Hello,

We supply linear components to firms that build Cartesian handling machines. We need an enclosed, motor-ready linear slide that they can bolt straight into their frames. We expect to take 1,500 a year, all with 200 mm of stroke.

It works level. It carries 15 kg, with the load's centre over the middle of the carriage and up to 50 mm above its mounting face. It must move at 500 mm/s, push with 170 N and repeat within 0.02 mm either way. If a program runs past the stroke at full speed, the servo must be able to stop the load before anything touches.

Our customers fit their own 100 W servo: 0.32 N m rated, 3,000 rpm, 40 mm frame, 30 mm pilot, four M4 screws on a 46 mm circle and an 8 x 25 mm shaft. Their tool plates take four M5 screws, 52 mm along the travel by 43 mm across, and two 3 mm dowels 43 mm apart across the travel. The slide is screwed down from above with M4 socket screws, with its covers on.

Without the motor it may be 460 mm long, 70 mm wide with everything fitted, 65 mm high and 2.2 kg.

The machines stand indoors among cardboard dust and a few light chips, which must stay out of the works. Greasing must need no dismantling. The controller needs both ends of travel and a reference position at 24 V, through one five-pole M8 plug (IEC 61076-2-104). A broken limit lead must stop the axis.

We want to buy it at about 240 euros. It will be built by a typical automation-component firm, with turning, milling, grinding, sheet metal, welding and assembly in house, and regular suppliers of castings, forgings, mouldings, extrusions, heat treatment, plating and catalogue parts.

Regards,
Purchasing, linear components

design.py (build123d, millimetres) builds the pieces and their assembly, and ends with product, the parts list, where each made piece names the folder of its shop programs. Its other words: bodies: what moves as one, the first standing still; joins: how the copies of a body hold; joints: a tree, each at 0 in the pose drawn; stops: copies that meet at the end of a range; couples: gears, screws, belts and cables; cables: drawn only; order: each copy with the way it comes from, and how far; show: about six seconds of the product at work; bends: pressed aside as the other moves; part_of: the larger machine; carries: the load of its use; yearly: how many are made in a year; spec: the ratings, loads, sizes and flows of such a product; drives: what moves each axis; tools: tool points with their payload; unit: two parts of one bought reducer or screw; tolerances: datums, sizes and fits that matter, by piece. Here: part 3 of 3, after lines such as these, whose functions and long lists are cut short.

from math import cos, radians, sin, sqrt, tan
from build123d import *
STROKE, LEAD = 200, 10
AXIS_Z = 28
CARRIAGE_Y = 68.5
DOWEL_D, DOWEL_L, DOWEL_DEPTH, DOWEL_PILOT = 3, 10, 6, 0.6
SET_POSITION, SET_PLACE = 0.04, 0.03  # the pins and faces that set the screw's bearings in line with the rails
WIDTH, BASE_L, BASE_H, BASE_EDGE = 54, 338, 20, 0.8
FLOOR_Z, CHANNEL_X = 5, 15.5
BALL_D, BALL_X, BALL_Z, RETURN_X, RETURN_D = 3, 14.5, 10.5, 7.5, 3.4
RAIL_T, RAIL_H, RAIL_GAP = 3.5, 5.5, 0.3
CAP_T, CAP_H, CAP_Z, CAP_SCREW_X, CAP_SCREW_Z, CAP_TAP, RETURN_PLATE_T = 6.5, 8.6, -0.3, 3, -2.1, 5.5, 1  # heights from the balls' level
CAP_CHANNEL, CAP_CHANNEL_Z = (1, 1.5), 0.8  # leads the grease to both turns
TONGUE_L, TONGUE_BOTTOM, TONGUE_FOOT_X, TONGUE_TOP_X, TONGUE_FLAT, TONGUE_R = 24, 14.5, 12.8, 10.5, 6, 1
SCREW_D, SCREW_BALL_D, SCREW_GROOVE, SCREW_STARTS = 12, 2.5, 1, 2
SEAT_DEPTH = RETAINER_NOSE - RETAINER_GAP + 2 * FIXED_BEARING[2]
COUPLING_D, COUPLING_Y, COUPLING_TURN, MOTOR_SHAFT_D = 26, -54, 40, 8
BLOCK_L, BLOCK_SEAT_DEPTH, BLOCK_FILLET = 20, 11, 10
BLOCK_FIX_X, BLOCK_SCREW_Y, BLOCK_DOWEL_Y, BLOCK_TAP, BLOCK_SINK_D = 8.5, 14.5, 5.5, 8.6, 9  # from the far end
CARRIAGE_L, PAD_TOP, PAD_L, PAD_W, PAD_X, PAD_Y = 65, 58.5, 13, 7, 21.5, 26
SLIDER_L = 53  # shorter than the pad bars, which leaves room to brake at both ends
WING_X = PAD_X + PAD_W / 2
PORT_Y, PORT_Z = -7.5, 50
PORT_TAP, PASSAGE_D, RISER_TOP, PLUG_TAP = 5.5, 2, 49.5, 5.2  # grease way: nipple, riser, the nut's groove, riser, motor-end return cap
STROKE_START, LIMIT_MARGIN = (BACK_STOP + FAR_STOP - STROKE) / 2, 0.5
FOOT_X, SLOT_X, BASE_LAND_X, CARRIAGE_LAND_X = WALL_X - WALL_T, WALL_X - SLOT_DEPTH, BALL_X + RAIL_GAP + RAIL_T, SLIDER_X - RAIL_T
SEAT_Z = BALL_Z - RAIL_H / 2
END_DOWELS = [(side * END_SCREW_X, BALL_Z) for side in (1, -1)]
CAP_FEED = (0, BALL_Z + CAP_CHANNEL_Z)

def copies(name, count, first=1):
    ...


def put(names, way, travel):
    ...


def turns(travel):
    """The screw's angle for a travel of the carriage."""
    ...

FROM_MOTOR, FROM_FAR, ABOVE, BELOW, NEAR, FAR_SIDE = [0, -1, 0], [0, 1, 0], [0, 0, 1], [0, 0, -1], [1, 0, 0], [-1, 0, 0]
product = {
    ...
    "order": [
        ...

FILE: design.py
        {"group": "bearing plate", "steps": [
            {"put": ["Bearing plate-1"]},
            *[put([f"Thrust bearing outer ring-{k}", f"Thrust bearing inner ring-{k}"], FROM_FAR, 25) for k in (1, 2)],
            put("Retainer-1", FROM_FAR, 10),
            put(copies("Retainer screw", 4), FROM_FAR, 15),
            put("Bumper-1", FROM_FAR, 10)]},
        put("@bearing plate", FROM_MOTOR, 80),
        put(copies("Bearing plate screw", 4), FROM_MOTOR, 25),
        put("Spacer-1", FROM_MOTOR, 55),
        put("Locknut-1", FROM_MOTOR, 30),
        put("Locknut set screw-1", ABOVE, 25),
        # The bearing pair now holds the screw and centres the nut beside it; the far end is still open for a straight driver
        put(copies("Ball nut screw", 4), FROM_FAR, BASE_L),
        put(["Tail bearing outer ring-1", "Tail bearing inner ring-1"], FROM_FAR, 25),
        put("Clip-1", ABOVE, 20),
        {"group": "end block", "steps": [{"put": ["End block-1"]}, put("Bumper-2", FROM_MOTOR, 10)]},
        put("@end block", FROM_FAR, 35),
        put(copies("Dowel", 2, 3), BELOW, 15),
        put(copies("End block screw", 2), BELOW, 15),
        put("Dowel-2", FROM_MOTOR, 15),
        put("Motor bracket-1", FROM_MOTOR, 35),
        put(copies("Motor bracket screw", 4), FROM_MOTOR, 70),
        {"group": "coupling", "steps": [
            {"put": ["Motor hub-1", "Disc pack-1", "Screw hub-1"]},  # its screws are tightened later, through the housing's window
            put("Hub screw-1", [cos(radians(COUPLING_TURN)), 0, sin(radians(COUPLING_TURN))], 20),
            put("Hub screw-2", [-sin(radians(COUPLING_TURN)), 0, cos(radians(COUPLING_TURN))], 20)]},
        put("@coupling", FROM_MOTOR, 45),
        {"group": "near side", "steps": [{"put": ["Side cover-1"]}, put("Magnet strip-1", ABOVE, 10)]},
        put("@near side", FROM_FAR, BASE_L + 5),
        put(copies("Side cover screw", 2), NEAR, 15),
        {"group": "far side", "steps": [{"put": ["Side cover-2"]}, put("Magnet strip-2", ABOVE, 10)]},
        put("@far side", FROM_FAR, BASE_L + 5),
        put(copies("Side cover screw", 2, 3), FAR_SIDE, 15),
        *[put(f"Slot nut-{k}", FROM_FAR, BASE_L) for k in (4, 1, 2, 3)],
        put("End cap-1", FROM_FAR, 15),
        put(copies("End cap screw", 3), FROM_FAR, 15),
        put("Dust strip-1", ABOVE, 20),
        put("Strip clamp-1", ABOVE, 15),
        put(copies("Clamp screw", 2), ABOVE, 20),
        *[{"group": f"sensor {k}", "steps": [{"put": [f"Sensor bracket-{k}"]}, put(f"Sensor-{k}", ABOVE, 15), put(copies("Sensor screw", 2, 2 * k - 1), ABOVE, 15)]} for k in (1, 2, 3)],

        {"group": "socket", "steps": [{"put": ["Socket bracket-1"]}, put("Sensor socket-1", FROM_MOTOR, 20)]},
        *[put(f"@{group}", FAR_SIDE, 20) for group in ("sensor 1", "sensor 2", "sensor 3", "socket")],
        put(copies("Slot screw", 4), FAR_SIDE, 20),
        put(copies("Lead clip", 3), FAR_SIDE, 15),
        put("Flag-1", ABOVE, 35),
        put(copies("Flag screw", 2), FAR_SIDE, 15),
        {"group": "carriage cover", "steps": [
            {"put": ["Carriage cover-1"]},
            put(copies("Presser spring", 2), BELOW, 15),
            put(copies("Strip presser", 2), BELOW, 15),
            put(copies("Presser screw", 4), BELOW, 15)]},
        put("@carriage cover", ABOVE, 20),
        # The pressers draw the strip into its hump, so its far end is clamped only now, flat and without pull
        put("Strip clamp-2", ABOVE, 15),
        put(copies("Clamp screw", 2, 3), ABOVE, 20),
        put("Coupling cover-1", ABOVE, 60),
        put("Coupling cover screw-1", NEAR, 15),
        put("Coupling cover screw-2", FAR_SIDE, 15),
        put(copies("Spring washer", 4), FROM_MOTOR, 15),
        put(copies("Motor screw", 4), FROM_MOTOR, 20),
    ],
    # Both bearing seats are pinned, and the nut runs up to each: they are held to the rails' seats and lands
    "tolerances": {
        "Base": {"general": "ISO 2768-mK", "datums": [[BASE_LAND_X - RAIL_T / 2, BASE_L / 2, SEAT_Z], [BASE_LAND_X, BASE_L / 2, BALL_Z], [0, 0, FLOOR_Z / 2]],
                 "features": [*({"at": [x, DOWEL_DEPTH / 2, z], "size": "H7", "position": SET_POSITION} for x, z in END_DOWELS),
                              {"at": [BLOCK_FIX_X, BASE_L - BLOCK_DOWEL_Y, FLOOR_Z / 2], "size": "H7", "position": SET_POSITION},
                              {"at": [0, BASE_L - BLOCK_L / 2, FLOOR_Z], "place": SET_PLACE}]},
        "Bearing plate": {"general": "ISO 2768-mK", "datums": [[0, 0, FLOOR_Z], [0, TONGUE_L - SEAT_DEPTH / 2, AXIS_Z]],
                          "features": [{"at": [x, -DOWEL_DEPTH / 2, z], "size": "H7", "position": SET_POSITION / 2} for x, z in END_DOWELS]},
        "End block": {"general": "ISO 2768-mK",
                      "datums": [[0, -BLOCK_L / 2, FLOOR_Z], *([side * BLOCK_FIX_X, -BLOCK_DOWEL_Y, FLOOR_Z + DOWEL_DEPTH / 2] for side in (1, -1))],
                      "features": [{"at": [0, BLOCK_SEAT_DEPTH / 2 - BLOCK_L, AXIS_Z], "size": "H7", "position": SET_POSITION}]},
    },
    "show": [{"move": {"screw": turns(STROKE_START + share * STROKE)}, "seconds": seconds} for share, seconds in ((1, 1.5), (0, 1.3), (0.25, 0.7), (0.5, 0.7), (0.75, 0.7), (0, 1.2))],
    "spec": {
        "grams": 1900,
        "volts": 24,
        "mates": [["Motor bracket-1", "PCD 46"]],
        "work": [{"drive": "screw", "by": "motor", "out": "slide", "travel": STROKE, "newtons": 170, "rated": 320}],  # with the user's 100 W servo
        "flows": [{"of": "grease", "bar": 5, "in": [WING_X - PORT_TAP, CARRIAGE_Y + PORT_Y, PORT_Z], "out": out, "bore": 1}
                  for out in ([0, CARRIAGE_Y + PORT_Y, AXIS_Z - SCREW_D / 2 - 1], [CAP_SCREW_X, CARRIAGE_Y - SLIDER_L / 2 - CAP_CHANNEL[1] / 2, CAP_FEED[1]])],
        "loads": [{"on": "Carriage-1", "newtons": 170, "way": FROM_FAR, "at": [0, CARRIAGE_Y, PAD_TOP]}, {"joint": "screw", "newton_metres": 0.32}],
    },
}
